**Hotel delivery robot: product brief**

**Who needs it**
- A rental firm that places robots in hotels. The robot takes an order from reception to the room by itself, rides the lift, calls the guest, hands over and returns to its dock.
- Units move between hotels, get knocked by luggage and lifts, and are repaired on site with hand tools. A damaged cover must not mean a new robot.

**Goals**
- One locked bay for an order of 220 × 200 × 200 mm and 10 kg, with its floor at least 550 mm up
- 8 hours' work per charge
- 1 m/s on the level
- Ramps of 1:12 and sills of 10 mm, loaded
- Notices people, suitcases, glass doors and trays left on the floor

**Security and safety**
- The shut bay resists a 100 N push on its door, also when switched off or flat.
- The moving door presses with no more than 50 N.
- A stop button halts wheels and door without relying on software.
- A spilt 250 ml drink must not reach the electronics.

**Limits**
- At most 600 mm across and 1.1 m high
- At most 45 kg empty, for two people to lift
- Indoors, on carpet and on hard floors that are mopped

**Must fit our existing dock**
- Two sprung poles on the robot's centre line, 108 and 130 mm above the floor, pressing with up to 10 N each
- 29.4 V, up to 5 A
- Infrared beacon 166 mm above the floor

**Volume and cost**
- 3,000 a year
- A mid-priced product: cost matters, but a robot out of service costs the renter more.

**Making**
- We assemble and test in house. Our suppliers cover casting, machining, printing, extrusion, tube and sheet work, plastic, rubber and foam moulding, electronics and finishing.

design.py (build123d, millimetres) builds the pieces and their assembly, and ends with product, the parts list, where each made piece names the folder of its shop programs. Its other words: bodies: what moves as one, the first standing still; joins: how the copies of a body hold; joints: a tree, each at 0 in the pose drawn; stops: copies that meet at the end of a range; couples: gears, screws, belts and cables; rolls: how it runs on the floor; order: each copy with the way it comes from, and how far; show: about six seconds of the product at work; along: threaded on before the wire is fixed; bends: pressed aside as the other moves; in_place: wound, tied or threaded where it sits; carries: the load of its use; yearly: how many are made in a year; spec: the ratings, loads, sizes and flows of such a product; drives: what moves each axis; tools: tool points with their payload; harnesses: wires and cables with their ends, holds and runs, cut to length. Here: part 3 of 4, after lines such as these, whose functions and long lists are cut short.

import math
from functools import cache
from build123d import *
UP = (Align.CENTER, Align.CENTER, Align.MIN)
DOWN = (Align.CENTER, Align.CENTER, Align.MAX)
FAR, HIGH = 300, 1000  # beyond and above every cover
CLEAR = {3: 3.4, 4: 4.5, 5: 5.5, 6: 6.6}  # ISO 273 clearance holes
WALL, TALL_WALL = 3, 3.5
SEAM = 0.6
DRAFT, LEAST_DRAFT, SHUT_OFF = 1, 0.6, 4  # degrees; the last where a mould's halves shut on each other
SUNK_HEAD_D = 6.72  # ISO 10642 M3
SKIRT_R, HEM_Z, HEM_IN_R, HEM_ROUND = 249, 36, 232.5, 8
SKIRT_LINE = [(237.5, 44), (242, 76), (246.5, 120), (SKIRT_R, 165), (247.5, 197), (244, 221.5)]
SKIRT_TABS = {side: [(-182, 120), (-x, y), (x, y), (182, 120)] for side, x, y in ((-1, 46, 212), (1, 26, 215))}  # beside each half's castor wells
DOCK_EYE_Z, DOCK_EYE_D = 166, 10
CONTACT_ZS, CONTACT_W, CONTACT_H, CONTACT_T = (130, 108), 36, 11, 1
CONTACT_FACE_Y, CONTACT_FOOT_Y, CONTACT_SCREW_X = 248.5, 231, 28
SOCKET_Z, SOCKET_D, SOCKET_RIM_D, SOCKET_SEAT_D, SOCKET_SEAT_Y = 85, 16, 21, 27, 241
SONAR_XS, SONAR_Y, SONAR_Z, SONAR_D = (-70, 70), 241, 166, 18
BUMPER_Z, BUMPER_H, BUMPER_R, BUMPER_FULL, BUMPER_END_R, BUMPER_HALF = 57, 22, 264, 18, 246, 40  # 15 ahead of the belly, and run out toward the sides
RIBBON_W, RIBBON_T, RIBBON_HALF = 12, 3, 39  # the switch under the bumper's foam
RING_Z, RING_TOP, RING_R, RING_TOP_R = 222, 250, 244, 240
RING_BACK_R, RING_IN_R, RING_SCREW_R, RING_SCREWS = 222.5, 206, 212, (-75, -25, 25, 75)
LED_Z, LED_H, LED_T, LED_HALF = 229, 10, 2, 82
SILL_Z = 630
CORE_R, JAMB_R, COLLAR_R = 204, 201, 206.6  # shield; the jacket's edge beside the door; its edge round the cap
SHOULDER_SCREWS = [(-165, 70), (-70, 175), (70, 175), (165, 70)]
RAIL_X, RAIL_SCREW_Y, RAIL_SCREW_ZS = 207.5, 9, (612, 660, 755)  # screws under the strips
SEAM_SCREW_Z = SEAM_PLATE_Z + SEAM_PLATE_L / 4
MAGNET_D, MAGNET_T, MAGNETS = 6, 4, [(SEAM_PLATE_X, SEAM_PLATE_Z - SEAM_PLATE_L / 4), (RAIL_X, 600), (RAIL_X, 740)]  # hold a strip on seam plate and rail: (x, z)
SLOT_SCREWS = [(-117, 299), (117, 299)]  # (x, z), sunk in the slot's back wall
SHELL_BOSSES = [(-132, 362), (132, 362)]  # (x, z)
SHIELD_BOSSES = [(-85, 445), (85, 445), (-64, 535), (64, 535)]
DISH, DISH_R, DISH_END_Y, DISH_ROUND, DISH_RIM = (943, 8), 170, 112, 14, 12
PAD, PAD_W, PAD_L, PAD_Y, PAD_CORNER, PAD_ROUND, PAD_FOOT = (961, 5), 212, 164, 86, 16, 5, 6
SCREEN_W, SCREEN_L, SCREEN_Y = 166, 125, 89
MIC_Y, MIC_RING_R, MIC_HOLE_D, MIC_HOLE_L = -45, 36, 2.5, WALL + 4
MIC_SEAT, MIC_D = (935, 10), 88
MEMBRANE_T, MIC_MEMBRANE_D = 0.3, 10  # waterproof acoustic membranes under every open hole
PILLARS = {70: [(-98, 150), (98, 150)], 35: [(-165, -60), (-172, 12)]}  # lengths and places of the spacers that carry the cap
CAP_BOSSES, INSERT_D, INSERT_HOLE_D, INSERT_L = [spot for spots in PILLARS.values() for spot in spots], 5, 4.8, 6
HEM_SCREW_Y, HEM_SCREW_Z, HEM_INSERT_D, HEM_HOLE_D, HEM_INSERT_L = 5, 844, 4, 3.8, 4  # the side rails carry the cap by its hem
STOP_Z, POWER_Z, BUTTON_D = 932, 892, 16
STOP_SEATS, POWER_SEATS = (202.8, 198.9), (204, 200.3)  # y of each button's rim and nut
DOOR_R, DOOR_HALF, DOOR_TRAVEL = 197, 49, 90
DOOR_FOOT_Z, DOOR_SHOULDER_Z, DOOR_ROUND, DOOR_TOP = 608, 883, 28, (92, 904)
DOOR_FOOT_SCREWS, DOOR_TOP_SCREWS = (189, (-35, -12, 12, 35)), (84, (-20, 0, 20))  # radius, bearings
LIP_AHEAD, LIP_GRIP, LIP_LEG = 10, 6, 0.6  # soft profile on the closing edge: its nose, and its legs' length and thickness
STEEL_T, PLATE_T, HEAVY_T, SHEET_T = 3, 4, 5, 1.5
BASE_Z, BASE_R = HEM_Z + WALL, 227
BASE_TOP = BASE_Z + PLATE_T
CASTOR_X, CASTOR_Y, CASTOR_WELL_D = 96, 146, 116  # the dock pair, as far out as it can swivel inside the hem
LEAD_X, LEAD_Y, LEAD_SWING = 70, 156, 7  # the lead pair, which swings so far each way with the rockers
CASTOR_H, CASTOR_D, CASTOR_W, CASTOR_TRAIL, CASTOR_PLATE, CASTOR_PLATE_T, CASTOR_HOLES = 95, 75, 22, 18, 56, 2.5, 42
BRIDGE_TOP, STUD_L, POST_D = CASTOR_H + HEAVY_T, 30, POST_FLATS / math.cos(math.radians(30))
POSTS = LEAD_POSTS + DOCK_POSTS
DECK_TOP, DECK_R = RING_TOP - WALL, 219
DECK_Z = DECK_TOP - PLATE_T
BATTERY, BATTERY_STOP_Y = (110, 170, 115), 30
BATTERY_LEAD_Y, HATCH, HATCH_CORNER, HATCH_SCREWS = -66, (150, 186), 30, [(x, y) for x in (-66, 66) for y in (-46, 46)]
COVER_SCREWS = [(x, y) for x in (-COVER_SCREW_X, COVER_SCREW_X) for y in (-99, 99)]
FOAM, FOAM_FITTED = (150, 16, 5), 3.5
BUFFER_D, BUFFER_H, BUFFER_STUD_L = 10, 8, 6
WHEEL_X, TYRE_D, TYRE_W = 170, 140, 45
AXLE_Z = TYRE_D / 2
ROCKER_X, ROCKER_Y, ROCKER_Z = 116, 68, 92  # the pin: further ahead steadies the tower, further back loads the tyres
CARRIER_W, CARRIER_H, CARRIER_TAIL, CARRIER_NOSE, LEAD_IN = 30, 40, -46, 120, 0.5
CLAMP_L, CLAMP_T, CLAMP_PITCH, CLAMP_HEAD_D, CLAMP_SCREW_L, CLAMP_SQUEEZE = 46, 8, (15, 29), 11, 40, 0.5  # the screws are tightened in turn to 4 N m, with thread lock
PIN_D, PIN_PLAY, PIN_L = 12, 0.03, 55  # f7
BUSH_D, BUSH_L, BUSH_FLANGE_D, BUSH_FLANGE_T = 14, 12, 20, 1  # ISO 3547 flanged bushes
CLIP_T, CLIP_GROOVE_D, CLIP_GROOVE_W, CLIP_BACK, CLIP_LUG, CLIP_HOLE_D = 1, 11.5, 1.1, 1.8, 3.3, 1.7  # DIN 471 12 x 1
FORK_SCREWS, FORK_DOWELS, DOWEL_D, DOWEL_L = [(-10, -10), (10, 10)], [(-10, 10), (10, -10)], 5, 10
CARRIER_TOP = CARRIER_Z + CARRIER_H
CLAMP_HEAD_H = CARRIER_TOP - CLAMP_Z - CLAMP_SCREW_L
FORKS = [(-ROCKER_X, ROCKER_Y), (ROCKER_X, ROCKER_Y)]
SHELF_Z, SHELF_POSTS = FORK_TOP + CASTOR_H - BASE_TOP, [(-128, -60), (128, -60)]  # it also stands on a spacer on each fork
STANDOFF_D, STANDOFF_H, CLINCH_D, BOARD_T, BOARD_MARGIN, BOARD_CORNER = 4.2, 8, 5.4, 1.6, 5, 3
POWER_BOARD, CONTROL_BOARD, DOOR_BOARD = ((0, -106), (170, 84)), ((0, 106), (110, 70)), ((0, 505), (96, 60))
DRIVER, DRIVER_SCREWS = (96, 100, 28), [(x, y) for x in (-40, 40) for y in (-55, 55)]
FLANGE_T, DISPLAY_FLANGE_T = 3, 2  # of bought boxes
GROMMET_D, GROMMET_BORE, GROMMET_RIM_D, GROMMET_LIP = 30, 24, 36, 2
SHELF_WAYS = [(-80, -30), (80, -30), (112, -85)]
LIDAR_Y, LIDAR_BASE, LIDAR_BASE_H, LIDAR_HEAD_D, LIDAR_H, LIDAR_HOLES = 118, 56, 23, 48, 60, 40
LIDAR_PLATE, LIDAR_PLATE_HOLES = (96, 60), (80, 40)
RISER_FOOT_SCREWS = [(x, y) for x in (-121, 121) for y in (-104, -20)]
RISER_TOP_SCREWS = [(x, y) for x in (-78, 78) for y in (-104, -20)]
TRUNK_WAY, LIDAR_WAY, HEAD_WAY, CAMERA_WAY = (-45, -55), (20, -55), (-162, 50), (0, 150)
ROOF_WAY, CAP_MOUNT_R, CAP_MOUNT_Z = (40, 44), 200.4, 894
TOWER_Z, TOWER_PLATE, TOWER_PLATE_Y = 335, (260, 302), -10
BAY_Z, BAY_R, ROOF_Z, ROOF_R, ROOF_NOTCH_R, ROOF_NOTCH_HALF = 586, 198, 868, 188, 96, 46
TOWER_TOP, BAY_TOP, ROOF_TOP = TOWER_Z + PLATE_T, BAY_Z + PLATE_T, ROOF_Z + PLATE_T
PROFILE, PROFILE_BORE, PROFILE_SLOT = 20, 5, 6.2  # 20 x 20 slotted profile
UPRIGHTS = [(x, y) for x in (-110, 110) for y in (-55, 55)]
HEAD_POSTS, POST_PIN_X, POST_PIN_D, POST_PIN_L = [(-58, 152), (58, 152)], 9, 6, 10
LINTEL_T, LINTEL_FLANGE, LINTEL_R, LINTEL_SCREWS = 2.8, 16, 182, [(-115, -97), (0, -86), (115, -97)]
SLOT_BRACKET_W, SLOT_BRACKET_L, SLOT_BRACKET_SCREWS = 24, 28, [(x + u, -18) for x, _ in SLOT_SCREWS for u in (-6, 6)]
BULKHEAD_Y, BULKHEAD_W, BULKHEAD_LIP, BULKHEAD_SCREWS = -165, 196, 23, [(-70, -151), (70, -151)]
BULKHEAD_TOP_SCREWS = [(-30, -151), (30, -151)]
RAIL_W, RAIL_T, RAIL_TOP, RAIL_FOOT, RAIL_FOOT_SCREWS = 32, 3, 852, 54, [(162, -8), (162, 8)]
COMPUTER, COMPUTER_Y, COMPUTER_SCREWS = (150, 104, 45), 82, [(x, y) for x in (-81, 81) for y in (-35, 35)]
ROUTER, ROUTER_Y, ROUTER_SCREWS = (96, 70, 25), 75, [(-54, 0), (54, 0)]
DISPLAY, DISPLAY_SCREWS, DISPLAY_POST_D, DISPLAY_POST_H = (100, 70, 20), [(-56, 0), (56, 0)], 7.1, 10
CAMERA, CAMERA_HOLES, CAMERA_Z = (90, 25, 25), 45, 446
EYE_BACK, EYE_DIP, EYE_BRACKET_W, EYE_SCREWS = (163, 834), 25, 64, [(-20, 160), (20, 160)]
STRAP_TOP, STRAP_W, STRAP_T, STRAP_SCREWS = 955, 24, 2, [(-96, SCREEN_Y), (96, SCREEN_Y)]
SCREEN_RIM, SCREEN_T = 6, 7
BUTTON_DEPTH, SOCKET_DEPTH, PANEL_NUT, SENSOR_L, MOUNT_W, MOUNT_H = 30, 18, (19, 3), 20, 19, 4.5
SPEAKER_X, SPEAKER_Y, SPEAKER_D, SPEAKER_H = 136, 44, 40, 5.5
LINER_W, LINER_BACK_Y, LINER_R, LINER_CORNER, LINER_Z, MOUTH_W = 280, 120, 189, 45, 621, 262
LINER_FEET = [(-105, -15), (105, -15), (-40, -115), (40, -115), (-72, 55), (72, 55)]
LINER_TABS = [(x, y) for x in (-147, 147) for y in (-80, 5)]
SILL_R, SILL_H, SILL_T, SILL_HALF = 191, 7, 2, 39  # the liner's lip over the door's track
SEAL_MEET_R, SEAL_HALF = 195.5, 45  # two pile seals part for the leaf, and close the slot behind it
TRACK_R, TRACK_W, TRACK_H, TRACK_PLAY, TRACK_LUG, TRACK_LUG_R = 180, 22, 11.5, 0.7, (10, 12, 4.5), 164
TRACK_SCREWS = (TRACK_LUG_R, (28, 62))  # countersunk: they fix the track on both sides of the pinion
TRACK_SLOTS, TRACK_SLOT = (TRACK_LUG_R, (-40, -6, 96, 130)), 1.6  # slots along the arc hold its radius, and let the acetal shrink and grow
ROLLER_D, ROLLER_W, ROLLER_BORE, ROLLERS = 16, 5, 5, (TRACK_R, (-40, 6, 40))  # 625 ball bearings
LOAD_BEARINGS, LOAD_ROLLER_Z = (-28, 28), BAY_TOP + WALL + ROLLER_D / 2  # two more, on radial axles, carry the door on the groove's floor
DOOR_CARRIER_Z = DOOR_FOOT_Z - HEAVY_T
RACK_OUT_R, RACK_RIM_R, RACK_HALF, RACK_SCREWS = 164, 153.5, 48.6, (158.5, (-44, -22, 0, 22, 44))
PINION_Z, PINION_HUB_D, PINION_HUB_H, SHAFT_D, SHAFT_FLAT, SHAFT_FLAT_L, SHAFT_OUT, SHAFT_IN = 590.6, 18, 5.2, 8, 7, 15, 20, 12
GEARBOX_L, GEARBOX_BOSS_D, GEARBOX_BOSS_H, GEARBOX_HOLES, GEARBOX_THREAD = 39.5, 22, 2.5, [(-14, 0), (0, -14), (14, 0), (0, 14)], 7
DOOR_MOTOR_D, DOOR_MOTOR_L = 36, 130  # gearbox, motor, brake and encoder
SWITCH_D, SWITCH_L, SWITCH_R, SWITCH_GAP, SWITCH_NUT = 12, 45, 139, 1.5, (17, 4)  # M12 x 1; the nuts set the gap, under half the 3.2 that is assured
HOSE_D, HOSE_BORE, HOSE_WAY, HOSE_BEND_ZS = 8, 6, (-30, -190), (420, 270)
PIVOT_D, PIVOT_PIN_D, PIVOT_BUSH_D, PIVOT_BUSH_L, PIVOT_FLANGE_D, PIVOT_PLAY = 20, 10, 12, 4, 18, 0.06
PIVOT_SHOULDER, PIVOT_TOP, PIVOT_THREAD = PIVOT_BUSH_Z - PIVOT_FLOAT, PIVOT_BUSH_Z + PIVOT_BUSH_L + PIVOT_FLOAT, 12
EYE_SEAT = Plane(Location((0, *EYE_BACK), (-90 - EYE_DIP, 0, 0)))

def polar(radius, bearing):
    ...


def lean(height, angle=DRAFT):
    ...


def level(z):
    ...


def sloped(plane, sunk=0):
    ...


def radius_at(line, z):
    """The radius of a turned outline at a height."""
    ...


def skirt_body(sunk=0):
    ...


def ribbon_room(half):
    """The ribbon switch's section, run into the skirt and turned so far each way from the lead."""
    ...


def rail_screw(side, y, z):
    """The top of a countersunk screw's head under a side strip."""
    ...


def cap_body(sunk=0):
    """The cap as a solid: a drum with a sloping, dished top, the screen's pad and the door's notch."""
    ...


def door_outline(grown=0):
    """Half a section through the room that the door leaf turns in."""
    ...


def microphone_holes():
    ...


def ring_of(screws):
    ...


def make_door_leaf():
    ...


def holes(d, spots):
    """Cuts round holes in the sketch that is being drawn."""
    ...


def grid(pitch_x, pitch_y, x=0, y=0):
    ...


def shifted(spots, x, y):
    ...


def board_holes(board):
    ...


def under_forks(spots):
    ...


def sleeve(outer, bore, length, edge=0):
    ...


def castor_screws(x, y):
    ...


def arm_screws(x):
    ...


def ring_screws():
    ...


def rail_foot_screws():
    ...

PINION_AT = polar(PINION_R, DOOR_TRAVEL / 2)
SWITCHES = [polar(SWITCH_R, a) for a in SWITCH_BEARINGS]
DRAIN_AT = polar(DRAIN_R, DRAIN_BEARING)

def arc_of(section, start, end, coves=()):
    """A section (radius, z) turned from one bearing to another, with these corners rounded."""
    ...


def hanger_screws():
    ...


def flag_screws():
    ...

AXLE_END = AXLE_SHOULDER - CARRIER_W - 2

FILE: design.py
def make_door_motor_shaft():
    with BuildPart() as shaft:
        with Locations((0, 0, SHAFT_OUT)):
            Cylinder(SHAFT_D / 2, SHAFT_OUT + SHAFT_IN, align=DOWN)
        chamfer(shaft.edges().filter_by(GeomType.CIRCLE), 0.4)
        with Locations((SHAFT_FLAT, 0, SHAFT_OUT)):
            Box(SHAFT_D, SHAFT_D, SHAFT_FLAT_L, align=DOWN, mode=Mode.SUBTRACT)
    return shaft.part


def make_end_switch():
    with BuildPart() as switch:
        Cylinder(SWITCH_D / 2, SWITCH_L, align=DOWN)
        chamfer(switch.edges().filter_by(GeomType.CIRCLE), LEAD_IN)
    return switch.part


def make_door_lip():
    """A sponge rubber profile whose legs grip the leaf's closing edge, from under the sill to the lintel."""
    with BuildPart() as lip:
        revolve(door_outline(LIP_LEG), Axis.Z)
        revolve(door_outline(-WALL - LIP_LEG), Axis.Z, mode=Mode.SUBTRACT)
        with Locations(Rot(0, 0, -DOOR_HALF) * Pos(-LIP_AHEAD, -ROOF_NOTCH_R, SILL_Z - SILL_H - 1)):
            Box(LIP_AHEAD + LIP_GRIP, FAR, FAR, align=(Align.MIN, Align.MAX, Align.MIN), mode=Mode.INTERSECT)
        add(make_door_leaf(), mode=Mode.SUBTRACT)
    return lip.part


def make_inner_sill_seal():
    return arc_of([(SILL_R - lean(SILL_H), SILL_Z - SILL_H), (SEAL_MEET_R, SILL_Z - SILL_H), (SEAL_MEET_R, SILL_Z), (SILL_R, SILL_Z)], -SILL_HALF, SILL_HALF)


def make_outer_sill_seal():
    return arc_of([(SEAL_MEET_R, SILL_Z - SILL_H), (CORE_R - WALL, SILL_Z - SILL_H), (CORE_R - WALL, SILL_Z), (SEAL_MEET_R, SILL_Z)], -SEAL_HALF, SEAL_HALF)


def make_drain_hose():
    """From the gutter's spigot, past the camera and every board, to just under the base plate."""
    high, low = (*DRAIN_AT, HOSE_BEND_ZS[0]), (*HOSE_WAY, HOSE_BEND_ZS[1])
    with BuildPart() as hose:
        with BuildLine():
            Line((*DRAIN_AT, BAY_Z), high)
            bend = TangentArc(high, (Vector(high) + Vector(low)) / 2, tangent=(0, 0, -1))
            TangentArc(bend @ 1, low, tangent=bend % 1)
            Line(low, (*HOSE_WAY, HEM_Z - 2))
        with BuildSketch(level(BAY_Z)):
            with Locations(DRAIN_AT):
                Circle(HOSE_D / 2)
                Circle(HOSE_BORE / 2, mode=Mode.SUBTRACT)
        sweep()
    return hose.part


def make_roller_inner_ring():
    return sleeve(8.5, ROLLER_BORE, ROLLER_W)


def make_roller_outer_ring():
    with BuildPart() as ring:
        add(sleeve(ROLLER_D, 8.6, ROLLER_W, 0.3))
        with Locations((0, 0, 0), (0, 0, ROLLER_W)):  # the seals lie back
            Cylinder(6.6, 0.8, mode=Mode.SUBTRACT)
    return ring.part


def make_rocker_bush():
    with BuildPart() as bush:
        Cylinder(BUSH_D / 2, BUSH_L - BUSH_FLANGE_T, align=DOWN)
        chamfer(bush.edges().sort_by(Axis.Z)[0], 0.3)
        Cylinder(BUSH_FLANGE_D / 2, BUSH_FLANGE_T, align=UP)
        Hole(PIN_D / 2)
        chamfer(bush.edges().group_by(Axis.Z)[-1].sort_by(SortBy.RADIUS)[0], LEAD_IN)
    return bush.part


def make_circlip():
    inner = CLIP_GROOVE_D / 2
    with BuildPart() as clip:
        with BuildSketch():
            with Locations((0, 0.2 * CLIP_BACK)):
                Circle(inner + 0.8 * CLIP_BACK)
            with Locations((0, -inner)):
                Rectangle(3 * CLIP_LUG, 2 * CLIP_LUG)
                Rectangle(CLIP_LUG, 3 * CLIP_LUG, mode=Mode.SUBTRACT)
            Circle(inner + CLIP_LUG, mode=Mode.INTERSECT)
            Circle(inner, mode=Mode.SUBTRACT)
            holes(CLIP_HOLE_D, [polar(inner + CLIP_LUG / 2, a) for a in (-27, 27)])
        extrude(amount=CLIP_T)
    return clip.part


def make_pivot_bush():
    with BuildPart() as bush:
        Cylinder(PIVOT_FLANGE_D / 2, 1, align=UP)
        Cylinder(PIVOT_BUSH_D / 2 + 0.02, PIVOT_BUSH_L, align=UP)
        Hole(PIVOT_PIN_D / 2)
        chamfer(bush.edges().group_by(Axis.Z)[0].sort_by(SortBy.RADIUS)[0], LEAD_IN)
    return bush.part


def make_buffer(d, height, stud):
    with BuildPart() as buffer:
        Cylinder(d / 2, height, align=UP)
        Cylinder(stud / 2, BUFFER_STUD_L, align=DOWN)
    return buffer.part


def make_grommet(panel):
    with BuildPart() as grommet:
        with Locations((0, 0, panel)):
            Cylinder(GROMMET_RIM_D / 2, GROMMET_LIP, align=UP)
        Cone(GROMMET_D / 2, GROMMET_D / 2 + 1.2, GROMMET_LIP, align=DOWN)
        Cylinder(GROMMET_D / 2, panel, align=UP)
        Hole(GROMMET_BORE / 2)
    return grommet.part


def make_foam_pad():
    with BuildPart() as pad:
        Box(*FOAM, align=UP)
    return pad.part


def make_tie_mount():
    with BuildPart() as mount:
        Box(MOUNT_W, MOUNT_W, 1.5, align=UP)
        Box(9, 9, MOUNT_H, align=UP)
        with Locations((0, 0, 1.5)):
            Box(4.5, 9, 1.8, align=UP, mode=Mode.SUBTRACT)
    return mount.part


# Sockets of the bought units, each in its unit's own frame: (kind, middle of the mouth, way out, row)
MOUTHS = {"RJ45": (12, 9, 13), "USB-A": (12.5, 5, 12), "USB-C": (8.6, 2.8, 6.5), "XT60": (16, 8.4, 8), "MR30": (12, 5.7, 6), "Micro-Fit 2x1": (4, 7, 6),
          "JST XH 3": (10, 5.9, 5), "JST XH 4": (12.5, 5.9, 5), "JST PH 2": (6, 4.7, 5), "JST PH 4": (10, 4.7, 5), "JST PH 8": (18, 4.7, 5), "JST GH 4": (7.5, 3.2, 4)}
X_WAY, Y_WAY, Z_WAY, TO_DOOR = (1, 0, 0), (0, 1, 0), (0, 0, 1), (0, -1, 0)
SOCKETS = {
    "Servo driver": {"supply": ("XT60", (0, -42, DRIVER[2]), Z_WAY, X_WAY), "can": ("JST XH 4", (0, 42, DRIVER[2]), Z_WAY, X_WAY),
                     "left phases": ("MR30", (-40, -38, DRIVER[2]), Z_WAY, Y_WAY), "left encoder": ("JST PH 8", (-40, -14, DRIVER[2]), Z_WAY, Y_WAY),
                     "right phases": ("MR30", (40, -38, DRIVER[2]), Z_WAY, Y_WAY), "right encoder": ("JST PH 8", (40, -14, DRIVER[2]), Z_WAY, Y_WAY)},
    "Computer": {"supply": ("Micro-Fit 2x1", (-64, -COMPUTER[1] / 2, 22), TO_DOOR, X_WAY), "can": ("JST XH 3", (-30, -COMPUTER[1] / 2, 22), TO_DOOR, X_WAY),
                 "door camera": ("USB-A", (-5, -COMPUTER[1] / 2, 22), TO_DOOR, X_WAY), "lidar": ("RJ45", (20, -COMPUTER[1] / 2, 28), TO_DOOR, X_WAY),
                 "router": ("RJ45", (48, -COMPUTER[1] / 2, 28), TO_DOOR, X_WAY), "lead camera": ("USB-A", (0, COMPUTER[1] / 2, 22), Y_WAY, X_WAY)},
    "Router": {"supply": ("Micro-Fit 2x1", (36, -ROUTER[1] / 2, 14), TO_DOOR, X_WAY), "computer": ("RJ45", (-34, -ROUTER[1] / 2, 14), TO_DOOR, X_WAY),
               "display": ("RJ45", (ROUTER[0] / 2, 20, 16), X_WAY, Y_WAY)},
    "Display computer": {"router": ("RJ45", (DISPLAY[0] / 2, -20, 12), X_WAY, Y_WAY), "supply": ("Micro-Fit 2x1", (DISPLAY[0] / 2, 22, 12), X_WAY, Y_WAY),
                         "screen": ("USB-C", (-25, -DISPLAY[1] / 2, 13), TO_DOOR, X_WAY), "speakers": ("JST PH 4", (-35, DISPLAY[1] / 2, 8), Y_WAY, X_WAY),
                         "microphones": ("JST GH 4", (38, -DISPLAY[1] / 2, 15), TO_DOOR, X_WAY)},
    "Lidar": {"data": ("RJ45", (12, -LIDAR_BASE / 2, 14), TO_DOOR, X_WAY), "supply": ("JST PH 2", (-12, -LIDAR_BASE / 2, 14), TO_DOOR, X_WAY)},
    "Depth camera": {"back": ("USB-C", (0, 0, 0), (0, 0, -1), X_WAY), "under": ("USB-C", (0, CAMERA[1] / 2, 13), Y_WAY, X_WAY)},
    "Touchscreen": {"data": ("USB-C", (-20, -45, -SCREEN_T - 4), TO_DOOR, X_WAY)},
    "Microphone array": {"data": ("JST GH 4", (-26, 26, -5), (0, 0, -1), X_WAY)},
}


def cut_sockets(unit):
    """Sinks a unit's sockets into the part that is being built."""
    for kind, at, out, row in SOCKETS[unit].values():
        with Locations(Plane(at, x_dir=row, z_dir=out).location):
            width, height, depth = MOUTHS[kind]
            Box(width, height, depth, align=DOWN, mode=Mode.SUBTRACT)
            Box(0.6 * width, 0.8, depth, align=DOWN)  # contacts


def boxed_unit(unit, size, screws, fins=0, flange=FLANGE_T):
    length, width, height = size
    with BuildPart() as box:
        with BuildSketch():
            RectangleRounded(max(length, 2 * screws[-1][0] + 10), max(width, 2 * screws[-1][1] + 10), 3)
            holes(CLEAR[4], screws)
        extrude(amount=flange)
        with BuildSketch():
            RectangleRounded(length, width, 3)
        extrude(amount=height)
        if fins:
            with Locations((0, 0, height)), GridLocations(7, 0, fins, 1):
                Box(4, 0.6 * width, 5, align=DOWN, mode=Mode.SUBTRACT)
        cut_sockets(unit)
    return box.part


def make_servo_driver():
    return boxed_unit("Servo driver", DRIVER, DRIVER_SCREWS, 8)


def make_computer():
    return boxed_unit("Computer", COMPUTER, COMPUTER_SCREWS, 19)


def make_display_computer():
    return boxed_unit("Display computer", DISPLAY, DISPLAY_SCREWS, flange=DISPLAY_FLANGE_T)


def make_router():
    with BuildPart() as router:
        add(boxed_unit("Router", ROUTER, ROUTER_SCREWS))
        with Locations((0, 22, ROUTER[2])), GridLocations(32, 0, 3, 1):  # 4G, Wi-Fi and lift radio aerials
            Cone(5, 3.5, 85, align=UP)
    return router.part


def make_battery():
    with BuildPart() as battery:
        Box(*BATTERY, align=UP)
        fillet(battery.edges(), 4)
    return battery.part


def make_lidar():
    with BuildPart() as lidar:
        with BuildSketch():
            RectangleRounded(LIDAR_BASE, LIDAR_BASE, 5)
        extrude(amount=LIDAR_BASE_H)
        Cylinder(LIDAR_HEAD_D / 2, LIDAR_H, align=UP)
        fillet(lidar.edges().sort_by(Axis.Z)[-1], 3)
        with Locations(*grid(LIDAR_HOLES, LIDAR_HOLES)):
            Hole(1.5, 6)
        cut_sockets("Lidar")
    return lidar.part


def make_depth_camera():
    with BuildPart() as camera:
        with BuildSketch():
            SlotOverall(*CAMERA[:2])
        extrude(amount=CAMERA[2])
        with Locations((0, 0, CAMERA[2])), GridLocations(25, 0, 3, 1):  # two lenses and the projector
            Hole(5, 1)
        with GridLocations(CAMERA_HOLES, 0, 2, 1):
            Hole(1.5, 6)
        cut_sockets("Depth camera")
    return camera.part


def make_touchscreen():
    with BuildPart() as screen:
        Box(SCREEN_W + 2 * SCREEN_RIM, SCREEN_L + 2 * SCREEN_RIM, SCREEN_T, align=DOWN)
        with BuildSketch():
            RectangleRounded(SCREEN_W, SCREEN_L, 1.5)
        extrude(amount=WALL - 0.5)
        with Locations((0, -30, -SCREEN_T)):  # its controller
            Box(80, 30, 8, align=DOWN)
        cut_sockets("Touchscreen")
    return screen.part


def make_microphone_array():
    with BuildPart() as array:
        Cylinder(MIC_D / 2, 5, align=DOWN)
        cut_sockets("Microphone array")
    return array.part


def make_speaker():
    with BuildPart() as speaker:
        Cylinder(SPEAKER_D / 2, 2.5, align=DOWN)
        Cylinder(SPEAKER_D / 4, SPEAKER_H, align=DOWN)
        Cone(6, SPEAKER_D / 2 - 2.5, 1.5, align=DOWN, mode=Mode.SUBTRACT)
    return speaker.part


def make_membrane(d):
    with BuildPart() as membrane:
        Cylinder(d / 2, MEMBRANE_T, align=UP)
    return membrane.part


def panel_unit(rim_d, rim_h, depth):
    """A fitting with an M16 x 1 body, its rim on z = 0."""
    with BuildPart() as unit:
        Cylinder(rim_d / 2, rim_h, align=UP)
        chamfer(unit.edges().sort_by(Axis.Z)[-1], 0.8)
        Cylinder(BUTTON_D / 2, 12, align=DOWN)
        Cylinder(BUTTON_D / 2 - 1, depth, align=DOWN)
    return unit.part


def make_stop_button():
    with BuildPart() as button:
        add(panel_unit(20, 5, BUTTON_DEPTH))
        Cylinder(5, 10, align=UP)
        with Locations((0, 0, 9)):
            Cylinder(15, 10, align=UP)
        fillet(button.edges().sort_by(Axis.Z)[-1], 5)
    return button.part


def make_power_button():
    with BuildPart() as button:
        add(panel_unit(19, 2, BUTTON_DEPTH))
        Cylinder(6, 3, align=UP)
    return button.part


def make_charge_socket():
    with BuildPart() as socket:
        add(panel_unit(SOCKET_RIM_D, 2.5, SOCKET_DEPTH))
        Cylinder(SOCKET_D / 2 - 1, 3.2, align=UP)  # dust cap
    return socket.part


def make_thin_nut(d, flats, height):
    with BuildPart() as nut:
        with BuildSketch():
            RegularPolygon(flats / 2, 6, major_radius=False, rotation=30)
            Circle(d / 2, mode=Mode.SUBTRACT)
        extrude(amount=-height)
    return nut.part


def plug_in_sensor(d, length):
    with BuildPart() as sensor:
        Cylinder(1.03 * d / 2, length, align=DOWN)  # the sleeve is 3% over its hole
        chamfer(sensor.edges().filter_by(GeomType.CIRCLE), 0.8)
    return sensor.part


def make_dock_receiver():
    return plug_in_sensor(DOCK_EYE_D, SENSOR_L)


def make_sonar():
    return plug_in_sensor(SONAR_D, SENSOR_L)


def make_bumper_switch():
    with BuildPart() as ribbon:
        add(ribbon_room(RIBBON_HALF))
        add(skirt_body(), mode=Mode.SUBTRACT)
    return ribbon.part


def make_light_strip():
    low, high = [RING_BACK_R + lean(z - RING_Z, LEAST_DRAFT) for z in (LED_Z, LED_Z + LED_H)]
    return arc_of([(low, LED_Z), (low + LED_T, LED_Z), (high + LED_T, LED_Z + LED_H), (high, LED_Z + LED_H)], -LED_HALF, LED_HALF)


# ---------------------------------------------------------------- fasteners

HEADS = {("ISO7380", 3): (5.7, 1.65, 2), ("ISO7380", 4): (7.6, 2.2, 2.5), ("ISO7380", 5): (9.5, 2.75, 3), ("ISO7380", 6): (10.5, 3.3, 4),
         ("ISO4762", 3): (5.5, 3, 2.5), ("ISO4762", 6): (10, 6, 5), ("ISO10642", 3): (SUNK_HEAD_D, 0, 2), ("TAPPING", 3.5): (6.6, 2.9, 2.5)}  # across, high, key


def make_screw(standard, d, length):
    head_d, head_h, key = HEADS[standard, d]
    with BuildPart() as screw:
        Cylinder(d / 2, length, align=DOWN)
        chamfer(screw.edges().sort_by(Axis.Z)[0], (0.3 if standard == "TAPPING" else 0.1) * d)
        if head_h:
            Cylinder(head_d / 2, head_h, align=UP)
            chamfer(screw.edges().sort_by(Axis.Z)[-1], (0.1 if standard == "ISO4762" else 0.55) * head_h)
        else:
            Cone(d / 2, head_d / 2, (head_d - d) / 2, align=DOWN)
        with BuildSketch(level(head_h)):
            RegularPolygon(key / 2, 6, major_radius=False)
        extrude(amount=-0.4 * d, mode=Mode.SUBTRACT)
    return screw.part


def make_set_screw(d, length):
    with BuildPart() as screw:
        Cylinder(d / 2, length, align=DOWN)
        with BuildSketch():
            RegularPolygon(d / 4, 6, major_radius=False)
        extrude(amount=-2, mode=Mode.SUBTRACT)
    return screw.part


def chamfered_pin(d, length, edge):
    with BuildPart() as pin:
        Cylinder(d / 2, length, align=UP)
        chamfer(pin.edges().filter_by(GeomType.CIRCLE), edge)
    return pin.part


def make_post_pin():
    return chamfered_pin(POST_PIN_D, POST_PIN_L, 0.6)


def make_fork_dowel():
    return chamfered_pin(DOWEL_D, DOWEL_L, 0.5)


def make_magnet():
    return chamfered_pin(MAGNET_D, MAGNET_T, 0.2)


def make_washer():
    return sleeve(10, 5.3, 1)


def make_pivot_washer():
    return sleeve(15, 5.3, 1.2)


def make_standoff():
    return sleeve(STANDOFF_D, 3, STANDOFF_H)


def make_display_standoff():
    return sleeve(DISPLAY_POST_D, 4, DISPLAY_POST_H)


def make_insert(d, outer, length):
    with BuildPart() as insert:
        Cylinder(outer / 2, length, align=DOWN)
        Hole(d / 2)
    return insert.part


def make_pillar(length):
    with BuildPart() as pillar:
        with BuildSketch():
            RegularPolygon(3.5, 6, major_radius=False)
        extrude(amount=length)
        Cylinder(2, length + INSERT_L, align=UP)
        Cylinder(2, 8, align=UP, mode=Mode.SUBTRACT)
    return pillar.part


def make_clinch_nut(d, shank, outer):
    with BuildPart() as nut:
        Cylinder(outer / 2, 2, align=UP)
        Cylinder(shank / 2, 0.9, align=DOWN)
        Hole(d / 2)
    return nut.part


# ---------------------------------------------------------------- where everything sits


def facing(at, way, row=None):
    return Plane(at, x_dir=row, z_dir=way).location


def upright(spots, z):
    return [Pos(x, y, z) for x, y in spots]


def hanging(spots, z):
    return [Location((x, y, z), (0, 180, 0)) for x, y in spots]


def inward(spots, y):
    """Places (x, z) on an upright face at y that look away from the door."""
    return [facing((x, y, z), Y_WAY, X_WAY) for x, z in spots]


def under_microphone_holes():
    """Where each hole comes out inside the cap."""
    starts = [sloped(DISH, MIC_HOLE_L).from_local_coords(spot) for spot in microphone_holes()]
    mouths = [max(cap_body(WALL).solid().find_intersection_points(Axis(start, Z_WAY)), key=lambda hit: hit[0].Z) for start in starts]
    return [facing(at, -normal) for at, normal in mouths]


BOTH = [Rot(0, 0, 0), Rot(0, 0, 180)]
SIDES = {"left": -1, "right": 1}
WHEELS = [Location((side * WHEEL_X, 0, AXLE_Z), (0, side * 90, 0)) for side in SIDES.values()]
CARRIERS = [(side * ROCKER_X, 0) for side in SIDES.values()]
ROCKER_PINS = [facing((x, y, ROCKER_Z), X_WAY, Y_WAY) for x, y in FORKS]
PIN_ENDS = [pin * Rot(0, turn, 0) for pin in ROCKER_PINS for turn in (180, 0)]
CASTORS = [(side * x, y) for side in SIDES.values() for x, y in ((CASTOR_X, -CASTOR_Y), (LEAD_X, LEAD_Y))]
HANGERS = [Rot(0, 0, a) for a in LOAD_BEARINGS]
ROLLER_SEATS = upright(ring_of(ROLLERS), DOOR_CARRIER_Z - 1 - ROLLER_W) + [turn * facing((0, -TRACK_R - ROLLER_W / 2, LOAD_ROLLER_Z), Y_WAY, X_WAY) for turn in HANGERS]
HEM_SEATS = {name: [facing((side * RAIL_X, y, HEM_SCREW_Z), (side, 0, 0)) for y in (-HEM_SCREW_Y, HEM_SCREW_Y)] for name, side in SIDES.items()}
DISPLAY_Z = STRAP_TOP - DISPLAY_POST_H
SHELF_TOP, BULKHEAD_BACK = SHELF_Z + SHEET_T, BULKHEAD_Y + SHEET_T
PINION = Location((*PINION_AT, PINION_Z), (0, 0, DOOR_TRAVEL / 2 - 90))
SWITCH_TOP = DOOR_FOOT_Z - SWITCH_GAP
CAMERAS = [facing((0, BULKHEAD_Y, CAMERA_Z), TO_DOOR, X_WAY), EYE_SEAT.location]
SPEAKERS = [sloped(DISH, WALL + MEMBRANE_T).location * Pos(side * SPEAKER_X, SPEAKER_Y) for side in SIDES.values()]
SEATS = {
    "Servo driver": Pos(0, 0, SHELF_TOP),
    "Computer": Pos(0, COMPUTER_Y, TOWER_TOP),
    "Router": hanging([(0, ROUTER_Y)], BAY_Z)[0],
    "Display computer": hanging([(0, SCREEN_Y)], DISPLAY_Z)[0],
    "Lidar": Pos(0, LIDAR_Y, DECK_Z),
    "Touchscreen": sloped(PAD, WALL).location * Pos(0, SCREEN_Y + 0.3),
    "Microphone array": sloped(MIC_SEAT).location * Pos(0, MIC_Y),
}

# Each set of screws: standard, thread, length, places.
# Machine screws, studs and the set screw carry a locking patch, and the tapping screws have a cross recess
FIXINGS = {
    **{f"{name} castor": ("ISO7380", 5, 8, hanging(castor_screws(side * LEAD_X, LEAD_Y), CASTOR_H - CASTOR_PLATE_T)) for name, side in SIDES.items()},
    "dock castors": ("ISO7380", 5, 8, hanging(castor_screws(-CASTOR_X, -CASTOR_Y) + castor_screws(CASTOR_X, -CASTOR_Y), CASTOR_H - CASTOR_PLATE_T)),
    "posts": ("ISO7380", 6, 16, hanging(POSTS + SHELF_POSTS, BASE_Z)),
    "forks": ("ISO7380", 6, 16, hanging(under_forks(FORK_SCREWS), BASE_Z)),
    **{f"{name} arm": ("ISO7380", 5, 16, upright(arm_screws(side * ROCKER_X), BRIDGE_TOP)) for name, side in SIDES.items()},
    **{f"{name} clamp": ("ISO4762", 6, CLAMP_SCREW_L, upright(grid(*CLAMP_PITCH, side * ROCKER_X), CARRIER_TOP - CLAMP_HEAD_H)) for name, side in SIDES.items()},
    "battery cover": ("ISO7380", 4, 6, upright(COVER_SCREWS, BASE_TOP + SHEET_T)),
    "hatch": ("ISO7380", 4, 8, hanging(HATCH_SCREWS, BASE_Z - PLATE_T)),
    "shelf": ("ISO7380", 6, 16, upright(FORKS + SHELF_POSTS, SHELF_TOP)),
    "driver": ("ISO7380", 4, 8, upright(DRIVER_SCREWS, SHELF_TOP + FLANGE_T)),
    "base boards": ("ISO7380", 3, 6, upright(board_holes(POWER_BOARD) + board_holes(CONTROL_BOARD), SHELF_Z + STANDOFF_H + BOARD_T)),
    "lidar": ("ISO7380", 3, 8, hanging(grid(LIDAR_HOLES, LIDAR_HOLES, 0, LIDAR_Y), DECK_Z - PLATE_T)),
    "lidar plate": ("ISO7380", 4, 8, hanging(grid(*LIDAR_PLATE_HOLES, 0, LIDAR_Y), DECK_Z - PLATE_T)),
    "riser feet": ("ISO7380", 5, 10, hanging(RISER_FOOT_SCREWS, DECK_Z)),
    "deck": ("ISO7380", 6, 16, upright(POSTS, DECK_TOP)),
    "upright feet": ("ISO7380", 6, 16, hanging(UPRIGHTS, TOWER_Z)),
    "slot brackets": ("ISO7380", 4, 8, upright(SLOT_BRACKET_SCREWS, TOWER_TOP)),
    "tower plate": ("ISO7380", 5, 10, upright(RISER_TOP_SCREWS, TOWER_TOP)),
    "computer": ("ISO7380", 4, 8, upright(shifted(COMPUTER_SCREWS, 0, COMPUTER_Y), TOWER_TOP + FLANGE_T)),
    "door camera": ("ISO7380", 3, 6, inward([(x, CAMERA_Z) for x in (-CAMERA_HOLES / 2, CAMERA_HOLES / 2)], BULKHEAD_BACK)),
    "door board": ("ISO7380", 3, 6, inward(board_holes(DOOR_BOARD), BULKHEAD_Y + STANDOFF_H + BOARD_T)),
    "bulkhead foot": ("ISO7380", 4, 8, hanging(BULKHEAD_SCREWS, TOWER_Z)),

    "bulkhead top": ("ISO7380", 4, 8, upright(BULKHEAD_TOP_SCREWS, BAY_TOP)),
    "door motor": ("ISO7380", 3, 8, upright(shifted(GEARBOX_HOLES, *PINION_AT), BAY_TOP)),
    "track": ("ISO10642", 3, 8, upright(ring_of(TRACK_SCREWS), BAY_TOP + TRACK_LUG[2])),
    "track slots": ("ISO7380", 3, 8, upright(ring_of(TRACK_SLOTS), BAY_TOP + TRACK_LUG[2])),
    "flags": ("ISO7380", 3, 6, upright(flag_screws(), DOOR_FOOT_Z + SHEET_T)),
    "router": ("ISO7380", 4, 8, hanging(shifted(ROUTER_SCREWS, 0, ROUTER_Y), BAY_Z - FLANGE_T)),
    "rails": ("ISO7380", 4, 8, hanging(rail_foot_screws(), BAY_Z - RAIL_T)),
    "head posts": ("ISO7380", 6, 16, hanging(HEAD_POSTS, BAY_Z)),
    "bay plate": ("ISO7380", 6, 16, upright(UPRIGHTS, BAY_TOP)),
    "liner feet": ("ISO7380", 4, 8, upright(LINER_FEET, BAY_TOP + WALL)),
    "pivot foot": ("ISO7380", 5, 10, hanging([(0, 0)], ROOF_Z)),
    "lintel": ("ISO7380", 4, 6, upright(LINTEL_SCREWS, ROOF_TOP + LINTEL_T)),
    "display": ("ISO7380", 4, 8, hanging(shifted(DISPLAY_SCREWS, 0, SCREEN_Y), DISPLAY_Z - DISPLAY_FLANGE_T)),
    "lead camera": ("ISO7380", 3, 8, [EYE_SEAT.location * place for place in hanging([(-CAMERA_HOLES / 2, 0), (CAMERA_HOLES / 2, 0)], -RAIL_T)]),
    "camera bracket": ("ISO7380", 3, 8, upright(EYE_SCREWS, ROOF_TOP)),
    "roof plate": ("ISO7380", 6, 16, upright(HEAD_POSTS, ROOF_TOP)),
    "liner tabs": ("ISO7380", 4, 8, hanging(LINER_TABS, ROOF_Z - WALL)),
    "rack": ("ISO7380", 3, 6, hanging(ring_of(RACK_SCREWS), DOOR_CARRIER_Z - WALL)),
    "rollers": ("ISO7380", 5, 12, [seat * Rot(180, 0, 0) for seat in ROLLER_SEATS[:3]]),
    **{f"load roller {k}": ("ISO7380", 5, 10, [seat * Rot(180, 0, 0)]) for k, seat in enumerate(ROLLER_SEATS[3:], 1)},
    "hangers": ("ISO10642", 3, 8, upright(hanger_screws(), DOOR_FOOT_Z + STEEL_T)),
    "leaf foot": ("ISO7380", 3, 8, upright(ring_of(DOOR_FOOT_SCREWS), DOOR_FOOT_Z + WALL + 0.15)),
    "leaf top": ("ISO7380", 3, 8, upright(ring_of(DOOR_TOP_SCREWS), DOOR_TOP[1] + 0.15)),
    "pivot top": ("ISO7380", 5, 10, upright([(0, 0)], PIVOT_TOP + 1.2)),
    "contacts": ("TAPPING", 3.5, 9.5, inward([(x, z) for z in CONTACT_ZS for x in (-CONTACT_SCREW_X, CONTACT_SCREW_X)], CONTACT_T - CONTACT_FOOT_Y)),
    "dock skirt": ("ISO7380", 4, 8, hanging([(x, -y) for x, y in SKIRT_TABS[-1]], HEM_Z)),
    "lead skirt": ("ISO7380", 4, 8, hanging(SKIRT_TABS[1], HEM_Z)),
    "light ring": ("ISO7380", 4, 8, upright(ring_screws(), RING_TOP)),
    "shoulder": ("ISO7380", 4, 8, upright(SHOULDER_SCREWS, DECK_TOP + WALL)),
    "screen strap": ("TAPPING", 3.5, 9.5, hanging(STRAP_SCREWS, STRAP_TOP - STRAP_T)),
    **{name: ("ISO7380", 4, 10, hanging(spots, ROOF_Z)) for name, spots in zip(("long pillars", "short pillars"), PILLARS.values())},
    **{f"{name} hem": ("ISO10642", 3, 8, places) for name, places in HEM_SEATS.items()},
    "shield": ("TAPPING", 3.5, 9.5, inward(SHIELD_BOSSES, BULKHEAD_BACK)),
    "shell": ("TAPPING", 3.5, 9.5, inward(SHELL_BOSSES, BULKHEAD_BACK)),
    **{f"{name} {label}": ("ISO10642", 3, 8, [rail_screw(side, y, z) for z in zs]) for name, side in SIDES.items()
       for label, y, zs in (("seam plate", -RAIL_SCREW_Y, [SEAM_SCREW_Z]), ("door seam", -RAIL_SCREW_Y, RAIL_SCREW_ZS), ("slot seam", RAIL_SCREW_Y, [SEAM_SCREW_Z, *RAIL_SCREW_ZS]))},
    "slot": ("ISO7380", 4, 8, inward(SLOT_SCREWS, SEAM / 2 + WALL)),
}
SCREW_KINDS = {"ISO7380": "Button screw M", "ISO4762": "Cap screw M", "ISO10642": "Countersunk screw M", "TAPPING": "Tapping screw "}


def screw_name(standard, d, length):
    return f"{SCREW_KINDS[standard]}{d}x{length}"


def screws(*size):
    """Every copy of one size of screw."""
    return placed(make_screw(*size), [place for fixing in FIXINGS.values() if fixing[:3] == size for place in fixing[3]])


def screws_of(*labels):
    """The names of the copies in these sets."""
    counts, names = {}, []
    for label, (*size, places) in FIXINGS.items():
        name = screw_name(*size)
        counts[name] = counts.get(name, 0) + len(places)
        if label in labels:
            names += copies(name, *range(counts[name] - len(places) + 1, counts[name] + 1))
    return names


def placed(piece, places):
    return [place * piece for place in places]


def copies(name, *numbers):
    return [f"{name}-{n}" for n in numbers]


def first(name, count):
    return copies(name, *range(1, count + 1))


# ---------------------------------------------------------------- wiring
#
# Rails. Battery 25.2 V, fuse 15 A, main relay. From there through the drive relay, after a precharge, to the servo driver, 12 A; and through a 3.5 A fuse:
# +24 V for the door board, 1 A; +12 V, 3 A, for computer, lidar, router and display; +5 V, 2 A, for the control board, sensors and lights.
# The momentary power button only starts the main relay; the control board then holds it and reads the button. After a 3 s press, or on a low battery,
# it brakes the wheels, has the door shut, lets the computers shut down and then drops the relay. The door's brake holds by its spring, so the bay stays locked.
# One contact of the stop button feeds the door motor's bridge and the drive relay's coil; the other holds the servo driver's run input, so the door
# loses its drive at once, the wheels brake at 1.2 m/s2, under the 2.1 that lifts the loaded robot's dock castors, and the relay drops 1.2 s later.
# A hand can then slide an open door slowly; pushed faster, its motor brakes it, and a diode on the door board holds that rail to the battery's voltage.
# If power fails with the door ajar, 20 mF behind another diode on that board keep the door's brake released for some 3 s.
# They charge through 100 ohms, to spare the fuse, and the board goes by the end switches' last state, so a shut door stays locked.
# Cap and skirts are wired on the bench. The cap's two leads are plugged under its hem, and a skirt's reach their boards while it stands 150 off.
# Hub motors and their encoders: servo driver, "Left motor" and "Right motor". Door motor, its encoder and brake, and the end switches: door board,
# "Door motor", "Door shut" and "Door open". Sonars and bumper: control board, "Sonars" and "Bumper". Dock receiver: control board, over "Link".
# Lidar and cameras: computer. Screen, speakers and microphones: display computer. CAN runs from the servo driver to the computer, past all three boards;
# those two units terminate it. The dock charges with 29.4 V, 5 A, and the socket takes a charger of 3 A.

PLUGS = {  # the nets of the boards' plugs, from pin 1 on
    "battery": "GND BAT", "drive": "GND DRIVE", "charging": "DOCK GND SOCKET GND", "receiver": "+5V DOCK_EYE GND",
    "trunk": "+12V +12V +12V +12V +24V +24V +24V BUTTON STOP CANH GND GND GND GND GND STOP STOP_B ON GND CANL",
    "link": "+5V GND VBAT_SENSE STOP_SENSE DRIVE_EN PRECHARGE_EN DOCK_EYE DRIVE_SENSE DOCK_SENSE RUN CANH CANL POWER_HOLD BUTTON_SENSE", "can": "CANH CANL GND RUN",
    "sonars": "+5V TRIG1 ECHO1 GND +5V TRIG2 ECHO2 GND", "bumper": "BUMPER GND", "ring": "+5V DATA GND +5V DATA GND",
    "door": "+24V GND CANH CANL CANH CANL GND STOP", "motor": "MOTOR_A MOTOR_B +3V3 ENC_A ENC_B GND +24V BRAKE", "shut": "+24V SHUT GND", "open": "+24V OPEN GND",
    "cap": "+12V GND +24V STOP +24V STOP_B BUTTON ON",
}
COLOURS = {"GND": "black", "BAT": "red", "DRIVE": "red", "DOCK": "red", "SOCKET": "red", "+24V": "red", "+12V": "yellow", "+5V": "orange", "+3V3": "orange",
           "CANH": "white", "CANL": "blue", "STOP": "brown", "STOP_B": "green", "RUN": "green", "ON": "violet", "MOTOR_A": "red", "MOTOR_B": "white", "TRIG1": "green", "TRIG2": "green"}
LEFT, UNDER = (-1, 0, 0), (0, 0, -1)


def on_liner(way, along, z):
    """A mount on the liner's left or back wall, which leans by its draft."""
    reach = (LINER_W / 2 if way == LEFT else LINER_BACK_Y) - lean(ROOF_Z - z)
    at = (-reach, along, z) if way == LEFT else (along, reach, z)
    return "Liner-1", at, tuple((Vector(way) - Vector(0, 0, lean(1))).normalized()), tuple((Vector(way) * lean(1) + Vector(Z_WAY)).normalized())


def on_skirt(bearing, plumb=False):
    """A mount inside a skirt's belly, bedded on its foam tape."""
    name = "Dock skirt-1" if abs(bearing) < 90 else "Lead skirt-1"
    return name, (*polar(SKIRT_R - WALL - 0.3, bearing), DOCK_EYE_Z), (*polar(-1, bearing), 0), Z_WAY if plumb else (*polar(1, bearing + 90), 0)


def in_cap(bearing):
    """A mount inside the cap's wall, over the roof plate's way."""
    out = Vector(*polar(-1, bearing), -lean(1, 1.5)).normalized()
    return "Cap-1", (*polar(CAP_MOUNT_R, bearing), CAP_MOUNT_Z), tuple(out), tuple(out.cross(Vector(polar(1, bearing - 90))))


MOUNTS = {  # of cable ties: on, at, out, along
    **{f"{name} motor": ("Shelf-1", (side * 78, 25, SHELF_Z), UNDER, Y_WAY) for name, side in SIDES.items()},
    "link near": ("Shelf-1", (-110, -18, SHELF_TOP), Z_WAY, Y_WAY),
    "link far": ("Shelf-1", (-100, 32, SHELF_TOP), Z_WAY, Y_WAY),
    "charging near": on_skirt(30), "charging far": on_skirt(58, True), "receiver near": on_skirt(-30), "receiver far": on_skirt(-58, True),
    "sonars near": on_skirt(-150), "sonars far": on_skirt(-122, True), "bumper near": on_skirt(150), "bumper far": on_skirt(122, True),
    "ring": ("Deck-1", (175, 0, DECK_Z), UNDER, X_WAY),
    "ring run": ("Deck-1", (100, 45, DECK_Z), UNDER, (0.6, -0.8, 0)),
    "lidar": ("Deck-1", (-22, 10, DECK_TOP), Z_WAY, Y_WAY),
    "router": ("Bay plate-1", (-108, 95, BAY_Z), UNDER, X_WAY),
    "door camera": ("Tower plate-1", (-12, -64, TOWER_TOP), Z_WAY, Y_WAY),
    "shut": ("Bay plate-1", (-35, -95, BAY_Z), UNDER, X_WAY),
    "open near": ("Bay plate-1", (25, -75, BAY_Z), UNDER, Y_WAY),
    "open far": ("Bay plate-1", (80, 10, BAY_Z), UNDER, Y_WAY),
    "trunk low": on_liner(LEFT, 62, 660), "trunk high": on_liner(LEFT, 62, 720),
    "network low": on_liner(LEFT, 38, 642), "network middle": on_liner(LEFT, 38, 720), "network high": on_liner(LEFT, 38, 800),
    "camera": on_liner(Y_WAY, 0, 690),
    "cap": in_cap(-108), "network cap": in_cap(-101),
    "buttons": ("Display computer-1", (-36, 100, DISPLAY_Z - DISPLAY[2]), UNDER, X_WAY),
}


def tied(mount, bundle):
    _, at, out, along = MOUNTS[mount]
    return {"tie": f"Tie mount-{list(MOUNTS).index(mount) + 1}", "at": list(Vector(at) + Vector(out) * (MOUNT_H + bundle / 2)), "along": list(along)}


def fork(at, along):
    return {"at": list(at), "along": list(along)}


def taped_to_skirt(bearing, z, along):
    return {"by": "tape", "on": "Lead skirt-1", **fork((*polar(radius_at(SKIRT_LINE, z) - WALL - 1.6, bearing), z), along)}


def on_board(name, ref, **more):
    return {"board": f"{name} board-1", "ref": ref, **more}


def end(copy, by, at, out, row=X_WAY, **more):
    return {"on": copy, "by": by, "at": list(at), "out": list(out), "row": list(row), **more}


def socket(unit, name, k=1, **more):
    kind, at, out, row = SOCKETS[unit][name]
    mouth = Plane((CAMERAS[k - 1] if unit == "Depth camera" else SEATS[unit]) * facing(at, out, row))
    return end(f"{unit}-{k}", kind, mouth.origin, mouth.z_dir, mouth.x_dir, **more)


def wires(plug, pins, to, size, amps, first_pin=1):
    """From these pins of a board's plug to the pins of another end, in turn."""
    nets = PLUGS[plug].split()
    return [[nets[pin - 1], f"{plug}.{pin}", f"{to}.{k}", f"{size} {COLOURS.get(nets[pin - 1], 'grey')}", amps] for k, pin in enumerate(pins, first_pin)]


def patch(name, after, kind, d, a, b, run, **holds):
    """A ready-made cable."""
    return {"name": name, "after": after, "ends": {"a": a, "b": b}, "holds": holds, "runs": [["a", *run, "b"]], "cables": [{"kind": kind, "d": d, "from": "a", "to": "b"}]}


def motor_lead(k, name, side):
    x, y = SHELF_WAYS[k - 1]
    signals = {"+5V": "red", "GND": "black", "A": "white", "B": "grey", "HALL_U": "yellow", "HALL_V": "green", "HALL_W": "blue", "NTC": "brown"}
    return {"name": f"{name.title()} motor", "after": "Servo driver-1",
            "ends": {"motor": end(f"Hub motor stator-{k}", "lead", (side * (WHEEL_X + AXLE_END), 0, AXLE_Z), (-side, 0, 0), Y_WAY),
                     "phases": socket("Servo driver", f"{name} phases"), "encoder": socket("Servo driver", f"{name} encoder")},
            "holds": {"tie": tied(f"{name} motor", 7.5), "fork": fork((x, y, 195), Z_WAY)},
            "runs": [{"via": ["motor", 180, [side * 73, 25, 74], [side * 73, 68, 115], "tie", 100, [x, y + 12, 150], [x, y, SHELF_Z], "fork"], "cover": "braid"},
                     ["fork", 85, [side * 60, -36, 232], "phases"], ["fork", 75, [side * 60, -20, 222], "encoder"]],
            "wires": [*([net, f"motor.{n}", f"phases.{n}", f"AWG18 silicone {colour}", 6] for n, (net, colour) in enumerate(zip("UVW", ("yellow", "green", "blue")), 1)),
                      *([net, f"motor.{n + 3}", f"encoder.{n}", f"AWG28 silicone {colour}", 0.1] for n, (net, colour) in enumerate(signals.items(), 1))]}


def strip_lead(k):
    bearing = 90 + (90 - LED_HALF + 2) * (-1) ** k
    return end(f"LED strip-{k}", "lead", (*polar(RING_BACK_R + LED_T, bearing), LED_Z), UNDER, (*polar(1, bearing + 90), 0))


def switch_lead(k):
    return end(f"End switch-{k}", "lead", (*SWITCHES[k - 1], SWITCH_TOP - SWITCH_L), UNDER)


def speaker_lead(k, side):
    rim = Plane(SPEAKERS[k - 1] * facing((-side * SPEAKER_D / 4, 0, 1 - SPEAKER_H), (-side, 0, 0), Y_WAY))
    return end(f"Speaker-{k}", "lead", rim.origin, rim.z_dir, rim.x_dir)


def inline_plug(out, **more):
    return end("Liner-1", "Micro-Fit 2x4", (-142.5, 64, 795), out, Y_WAY, **more)


STOP_TAGS = {str(k): [x, STOP_SEATS[0] - BUTTON_DEPTH, z] for k, (x, z) in enumerate(grid(7, 7, 0, STOP_Z), 1)}
TRUNK_X = UPRIGHTS[0][0] + PROFILE / 2 + 4.5
HARNESSES = [
    *[motor_lead(k, name, side) for k, (name, side) in enumerate(SIDES.items(), 1)],
    {"name": "Battery", "after": "@battery",  # untied, so that it comes out with the pack
     "ends": {"battery": on_board("Power", "J1", keyed="black housing; the drive supply's are yellow"), "pack": end("Battery-1", "lead", (BATTERY[0] / 2, BATTERY_LEAD_Y, 125), X_WAY, Y_WAY)},
     "runs": [["pack", 210, [100, -82, 138], [*SHELF_WAYS[2], SHELF_Z], [95, -102, 228], "battery"]], "wires": wires("battery", (1, 2), "pack", "AWG14 silicone", 14)},
    {"name": "Drive supply", "after": "Power board-1", "ends": {"drive": on_board("Power", "J2"), "driver": socket("Servo driver", "supply")},
     "runs": [["drive", 95, [27, -57, 233], "driver"]], "wires": wires("drive", (1, 2), "driver", "AWG14 silicone", 12)},
    {"name": "Drive bus", "after": "Control board-1", "ends": {"can": on_board("Control", "J2"), "driver": socket("Servo driver", "can")},
     "runs": [{"via": ["can", 85, [15, 60, 222], "driver"], "cover": "twisted"}], "wires": wires("can", (1, 2, 3, 4), "driver", "AWG24", 0.1)},
    {"name": "Link", "after": "Control board-1", "ends": {"link": on_board("Power", "J5"), "control": on_board("Control", "J1")}, "holds": {"near": tied("link near", 6), "far": tied("link far", 6)},
     "runs": [{"via": ["link", 132, [-92, -85, 215], [-110, -48, 188], "near", 53, "far", 128, [-95, 64, 188], [-64, 95, 214], "control"], "cover": "braid"}],
     "wires": wires("link", (1, 2), "control", "AWG22", 1.2) + wires("link", range(3, 15), "control", "AWG26", 0.1, 3)},
    {"name": "Charging", "after": "Panel nut-1",
     "ends": {"charging": on_board("Power", "J3"), "socket": end("Charge socket-1", "solder", (0, SOCKET_DEPTH - SOCKET_SEAT_Y, SOCKET_Z), Y_WAY, pitch=6),
              **{pole: end(f"Charging contact-{k}", "solder", (CONTACT_SCREW_X + 8, CONTACT_T - CONTACT_FOOT_Y, z), Y_WAY) for k, (pole, z) in enumerate(zip(("plus", "minus"), CONTACT_ZS), 1)}},
     "holds": {"far": tied("charging far", 6), "near": tied("charging near", 6), "fork": fork((66, -214, 150), (0.8, 0, 0.6))},
     "runs": [{"via": ["charging", 265, [45, -165, 222], [125, -172, 195], [190, -128, 205], "far", 145, [182, -142, 135], "near", 62, "fork"], "cover": "braid"},
              ["fork", 55, [45, -208, 134], "plus"], ["fork", 75, [42, -205, 118], "minus"], ["fork", 120, [15, -195, 105], "socket"]],
     "wires": [wire for pins, to in (((1,), "plus"), ((2,), "minus"), ((3, 4), "socket")) for wire in wires("charging", pins, to, "AWG18 silicone", 5)]},
    {"name": "Dock receiver", "after": "Panel nut-1", "ends": {"receiver": on_board("Power", "J6"), "eye": end("Dock receiver-1", "lead", (0, SENSOR_L - SKIRT_R, DOCK_EYE_Z), Y_WAY)},
     "holds": {"far": tied("receiver far", 3), "near": tied("receiver near", 3)},
     "runs": [{"via": ["receiver", 265, [-45, -165, 215], [-125, -172, 190], [-190, -128, 205], "far", 145, [-182, -142, 135], "near", 142, [-25, -208, 166], "eye"], "cover": "sleeve"}],
     "wires": wires("receiver", (1, 2, 3), "eye", "AWG26", 0.1)},
    {"name": "Sonars", "after": "Bumper-1",
     "ends": {"sonars": on_board("Control", "J3"), **{name: end(f"Sonar-{k}", "lead", (x, SONAR_Y - SENSOR_L, SONAR_Z), TO_DOOR) for k, (name, x) in enumerate(zip(SIDES, SONAR_XS), 1)}},
     "holds": {"far": tied("sonars far", 4), "near": tied("sonars near", 4), "tape": taped_to_skirt(180, 190, X_WAY)},
     "runs": [{"via": ["sonars", 265, [-45, 160, 215], [-125, 172, 190], [-190, 128, 205], "far", 145, [-182, 142, 135], "near"], "cover": "braid"},
              ["near", 80, [-85, 200, 166], "left"], {"via": ["near", 135, [-48, 222, 188], "tape", 110, [45, 215, 182], "right"], "cover": "sleeve"}],
     "wires": wires("sonars", (1, 2, 3, 4), "left", "AWG26", 0.1) + wires("sonars", (5, 6, 7, 8), "right", "AWG26", 0.1)},
    {"name": "Bumper", "after": "Bumper-1",
     "ends": {"bumper": on_board("Control", "J5"), "edge": end("Bumper switch-1", "lead", (0, radius_at(SKIRT_LINE, BUMPER_Z), BUMPER_Z), TO_DOOR)},
     "holds": {"far": tied("bumper far", 3), "near": tied("bumper near", 3), "tape": taped_to_skirt(174, 110, Z_WAY)},
     "runs": [{"via": ["bumper", 275, [40, 160, 215], [125, 172, 190], [190, 128, 205], "far", 145, [182, 142, 135], "near", 135, [55, 220, 140], "tape", 90, [10, 220, 70], "edge"], "cover": "sleeve"}],
     "wires": wires("bumper", (1, 2), "edge", "AWG26", 0.1)},
    {"name": "Light ring", "after": "@light ring 2", "ends": {"ring": on_board("Control", "J4"), "dock": strip_lead(1), "lead": strip_lead(2)}, "holds": {"run": tied("ring run", 4.5), "tie": tied("ring", 4.5)},
     "runs": [{"via": ["ring", 100, [65, 88, 222], "run", 92, "tie"], "cover": "ties"}, ["tie", 100, [200, -22, 212], [212, -35, 203], "dock"], ["tie", 100, [200, 22, 212], [212, 35, 203], "lead"]],
     "wires": wires("ring", (1, 2, 3), "dock", "AWG24", 0.4) + wires("ring", (4, 5, 6), "lead", "AWG24", 0.4)},
    {"name": "Trunk", "after": "@roof",
     "ends": {"trunk": on_board("Power", "J4"), "door": on_board("Door", "J1"), "lidar": socket("Lidar", "supply"), "computer": socket("Computer", "supply"), "bus": socket("Computer", "can"),
              "router": socket("Router", "supply"), "cap": inline_plug(UNDER)},
     "holds": {"riser": fork((*TRUNK_WAY, 285), Z_WAY), **{name: {"tie": "Upright-1", **fork((TRUNK_X, UPRIGHTS[0][1], z), Z_WAY)} for name, z in (("foot", 405), ("middle", 490))},
               "deck": tied("lidar", 3), "low": tied("trunk low", 6), "high": tied("trunk high", 6)},
     "runs": [{"via": ["trunk", 100, [*TRUNK_WAY, DECK_Z], "riser", 149, [*TRUNK_WAY, TOWER_TOP], "foot", 86, "middle", 255, [-118, -5, 535], [*HEAD_WAY, BAY_Z], "low", 61, "high", 66, "cap"], "cover": "braid"},
              ["riser", 95, [-38, -25, 262], "deck", 78, "lidar"], ["foot", 125, [-75, -20, 368], "computer"], {"via": ["foot", 135, [-50, -15, 385], "bus"], "cover": "twisted"},
              {"via": ["middle", 145, [-55, -95, 465], "door"], "cover": "braid"}, ["middle", 150, [-50, -10, 560], "router"]],
     "wires": [*wires("trunk", (1, 11), "computer", "AWG20", 1.5), *wires("trunk", (2, 12), "lidar", "AWG24", 0.3), *wires("trunk", (3, 13), "router", "AWG22", 0.3),
               *wires("trunk", (5, 15), "door", "AWG22", 1), *wires("trunk", (10, 20), "door", "AWG24", 0.1, 3), *wires("trunk", (9,), "door", "AWG22", 1, 8), *wires("door", (5, 6, 7), "bus", "AWG24", 0.1),
               *wires("trunk", (4, 14, 6, 16), "cap", "AWG22", 1), *wires("trunk", (7, 17, 8, 18), "cap", "AWG22", 0.1, 5)]},
    {"name": "Cap", "after": "Short pillar-2",
     "ends": {"cap": inline_plug(Z_WAY, mates="Trunk.cap", after="@cap"), "display": socket("Display computer", "supply"),
              "stop": end("Stop button-1", "spade 2.8", (0, STOP_SEATS[0] - BUTTON_DEPTH, STOP_Z), TO_DOOR, pins=STOP_TAGS),
              "power": end("Power button-1", "spade 2.8", (0, POWER_SEATS[0] - BUTTON_DEPTH, POWER_Z), TO_DOOR, pitch=7)},
     "holds": {"wall": tied("cap", 6), "fork": fork((-110, 90, 915), (0.8, 0.6, 0)), "buttons": tied("buttons", 5)},
     "runs": [{"via": ["cap", 104, [-172, 60, 860], "wall", 102, [-160, 68, 920], "fork"], "cover": "braid"}, ["fork", 65, "display"], ["fork", 80, "buttons"],
              ["buttons", 90, [-5, 115, 915], [0, 138, 926], "stop"], ["buttons", 95, [-5, 120, 900], "power"]],
     "wires": [*wires("cap", (1, 2), "display", "AWG22", 0.6), *wires("cap", (3, 4, 5, 6), "stop", "AWG22", 1), *wires("cap", (7, 8), "power", "AWG22", 0.1)]},
    {"name": "Door motor", "after": "@bay plate",
     "ends": {"motor": on_board("Door", "J2"), "can": end("Door motor-1", "lead", (PINION_AT[0] - DOOR_MOTOR_D / 2, PINION_AT[1], BAY_Z - DOOR_MOTOR_L + 20), LEFT, Y_WAY)},
     "runs": [{"via": ["motor", 142, [10, -92, 505], "can"], "cover": "sleeve"}],
     "wires": wires("motor", (1, 2), "can", "AWG24", 0.5) + wires("motor", range(3, 7), "can", "AWG26", 0.1, 3) + wires("motor", (7, 8), "can", "AWG24", 0.1, 7)},
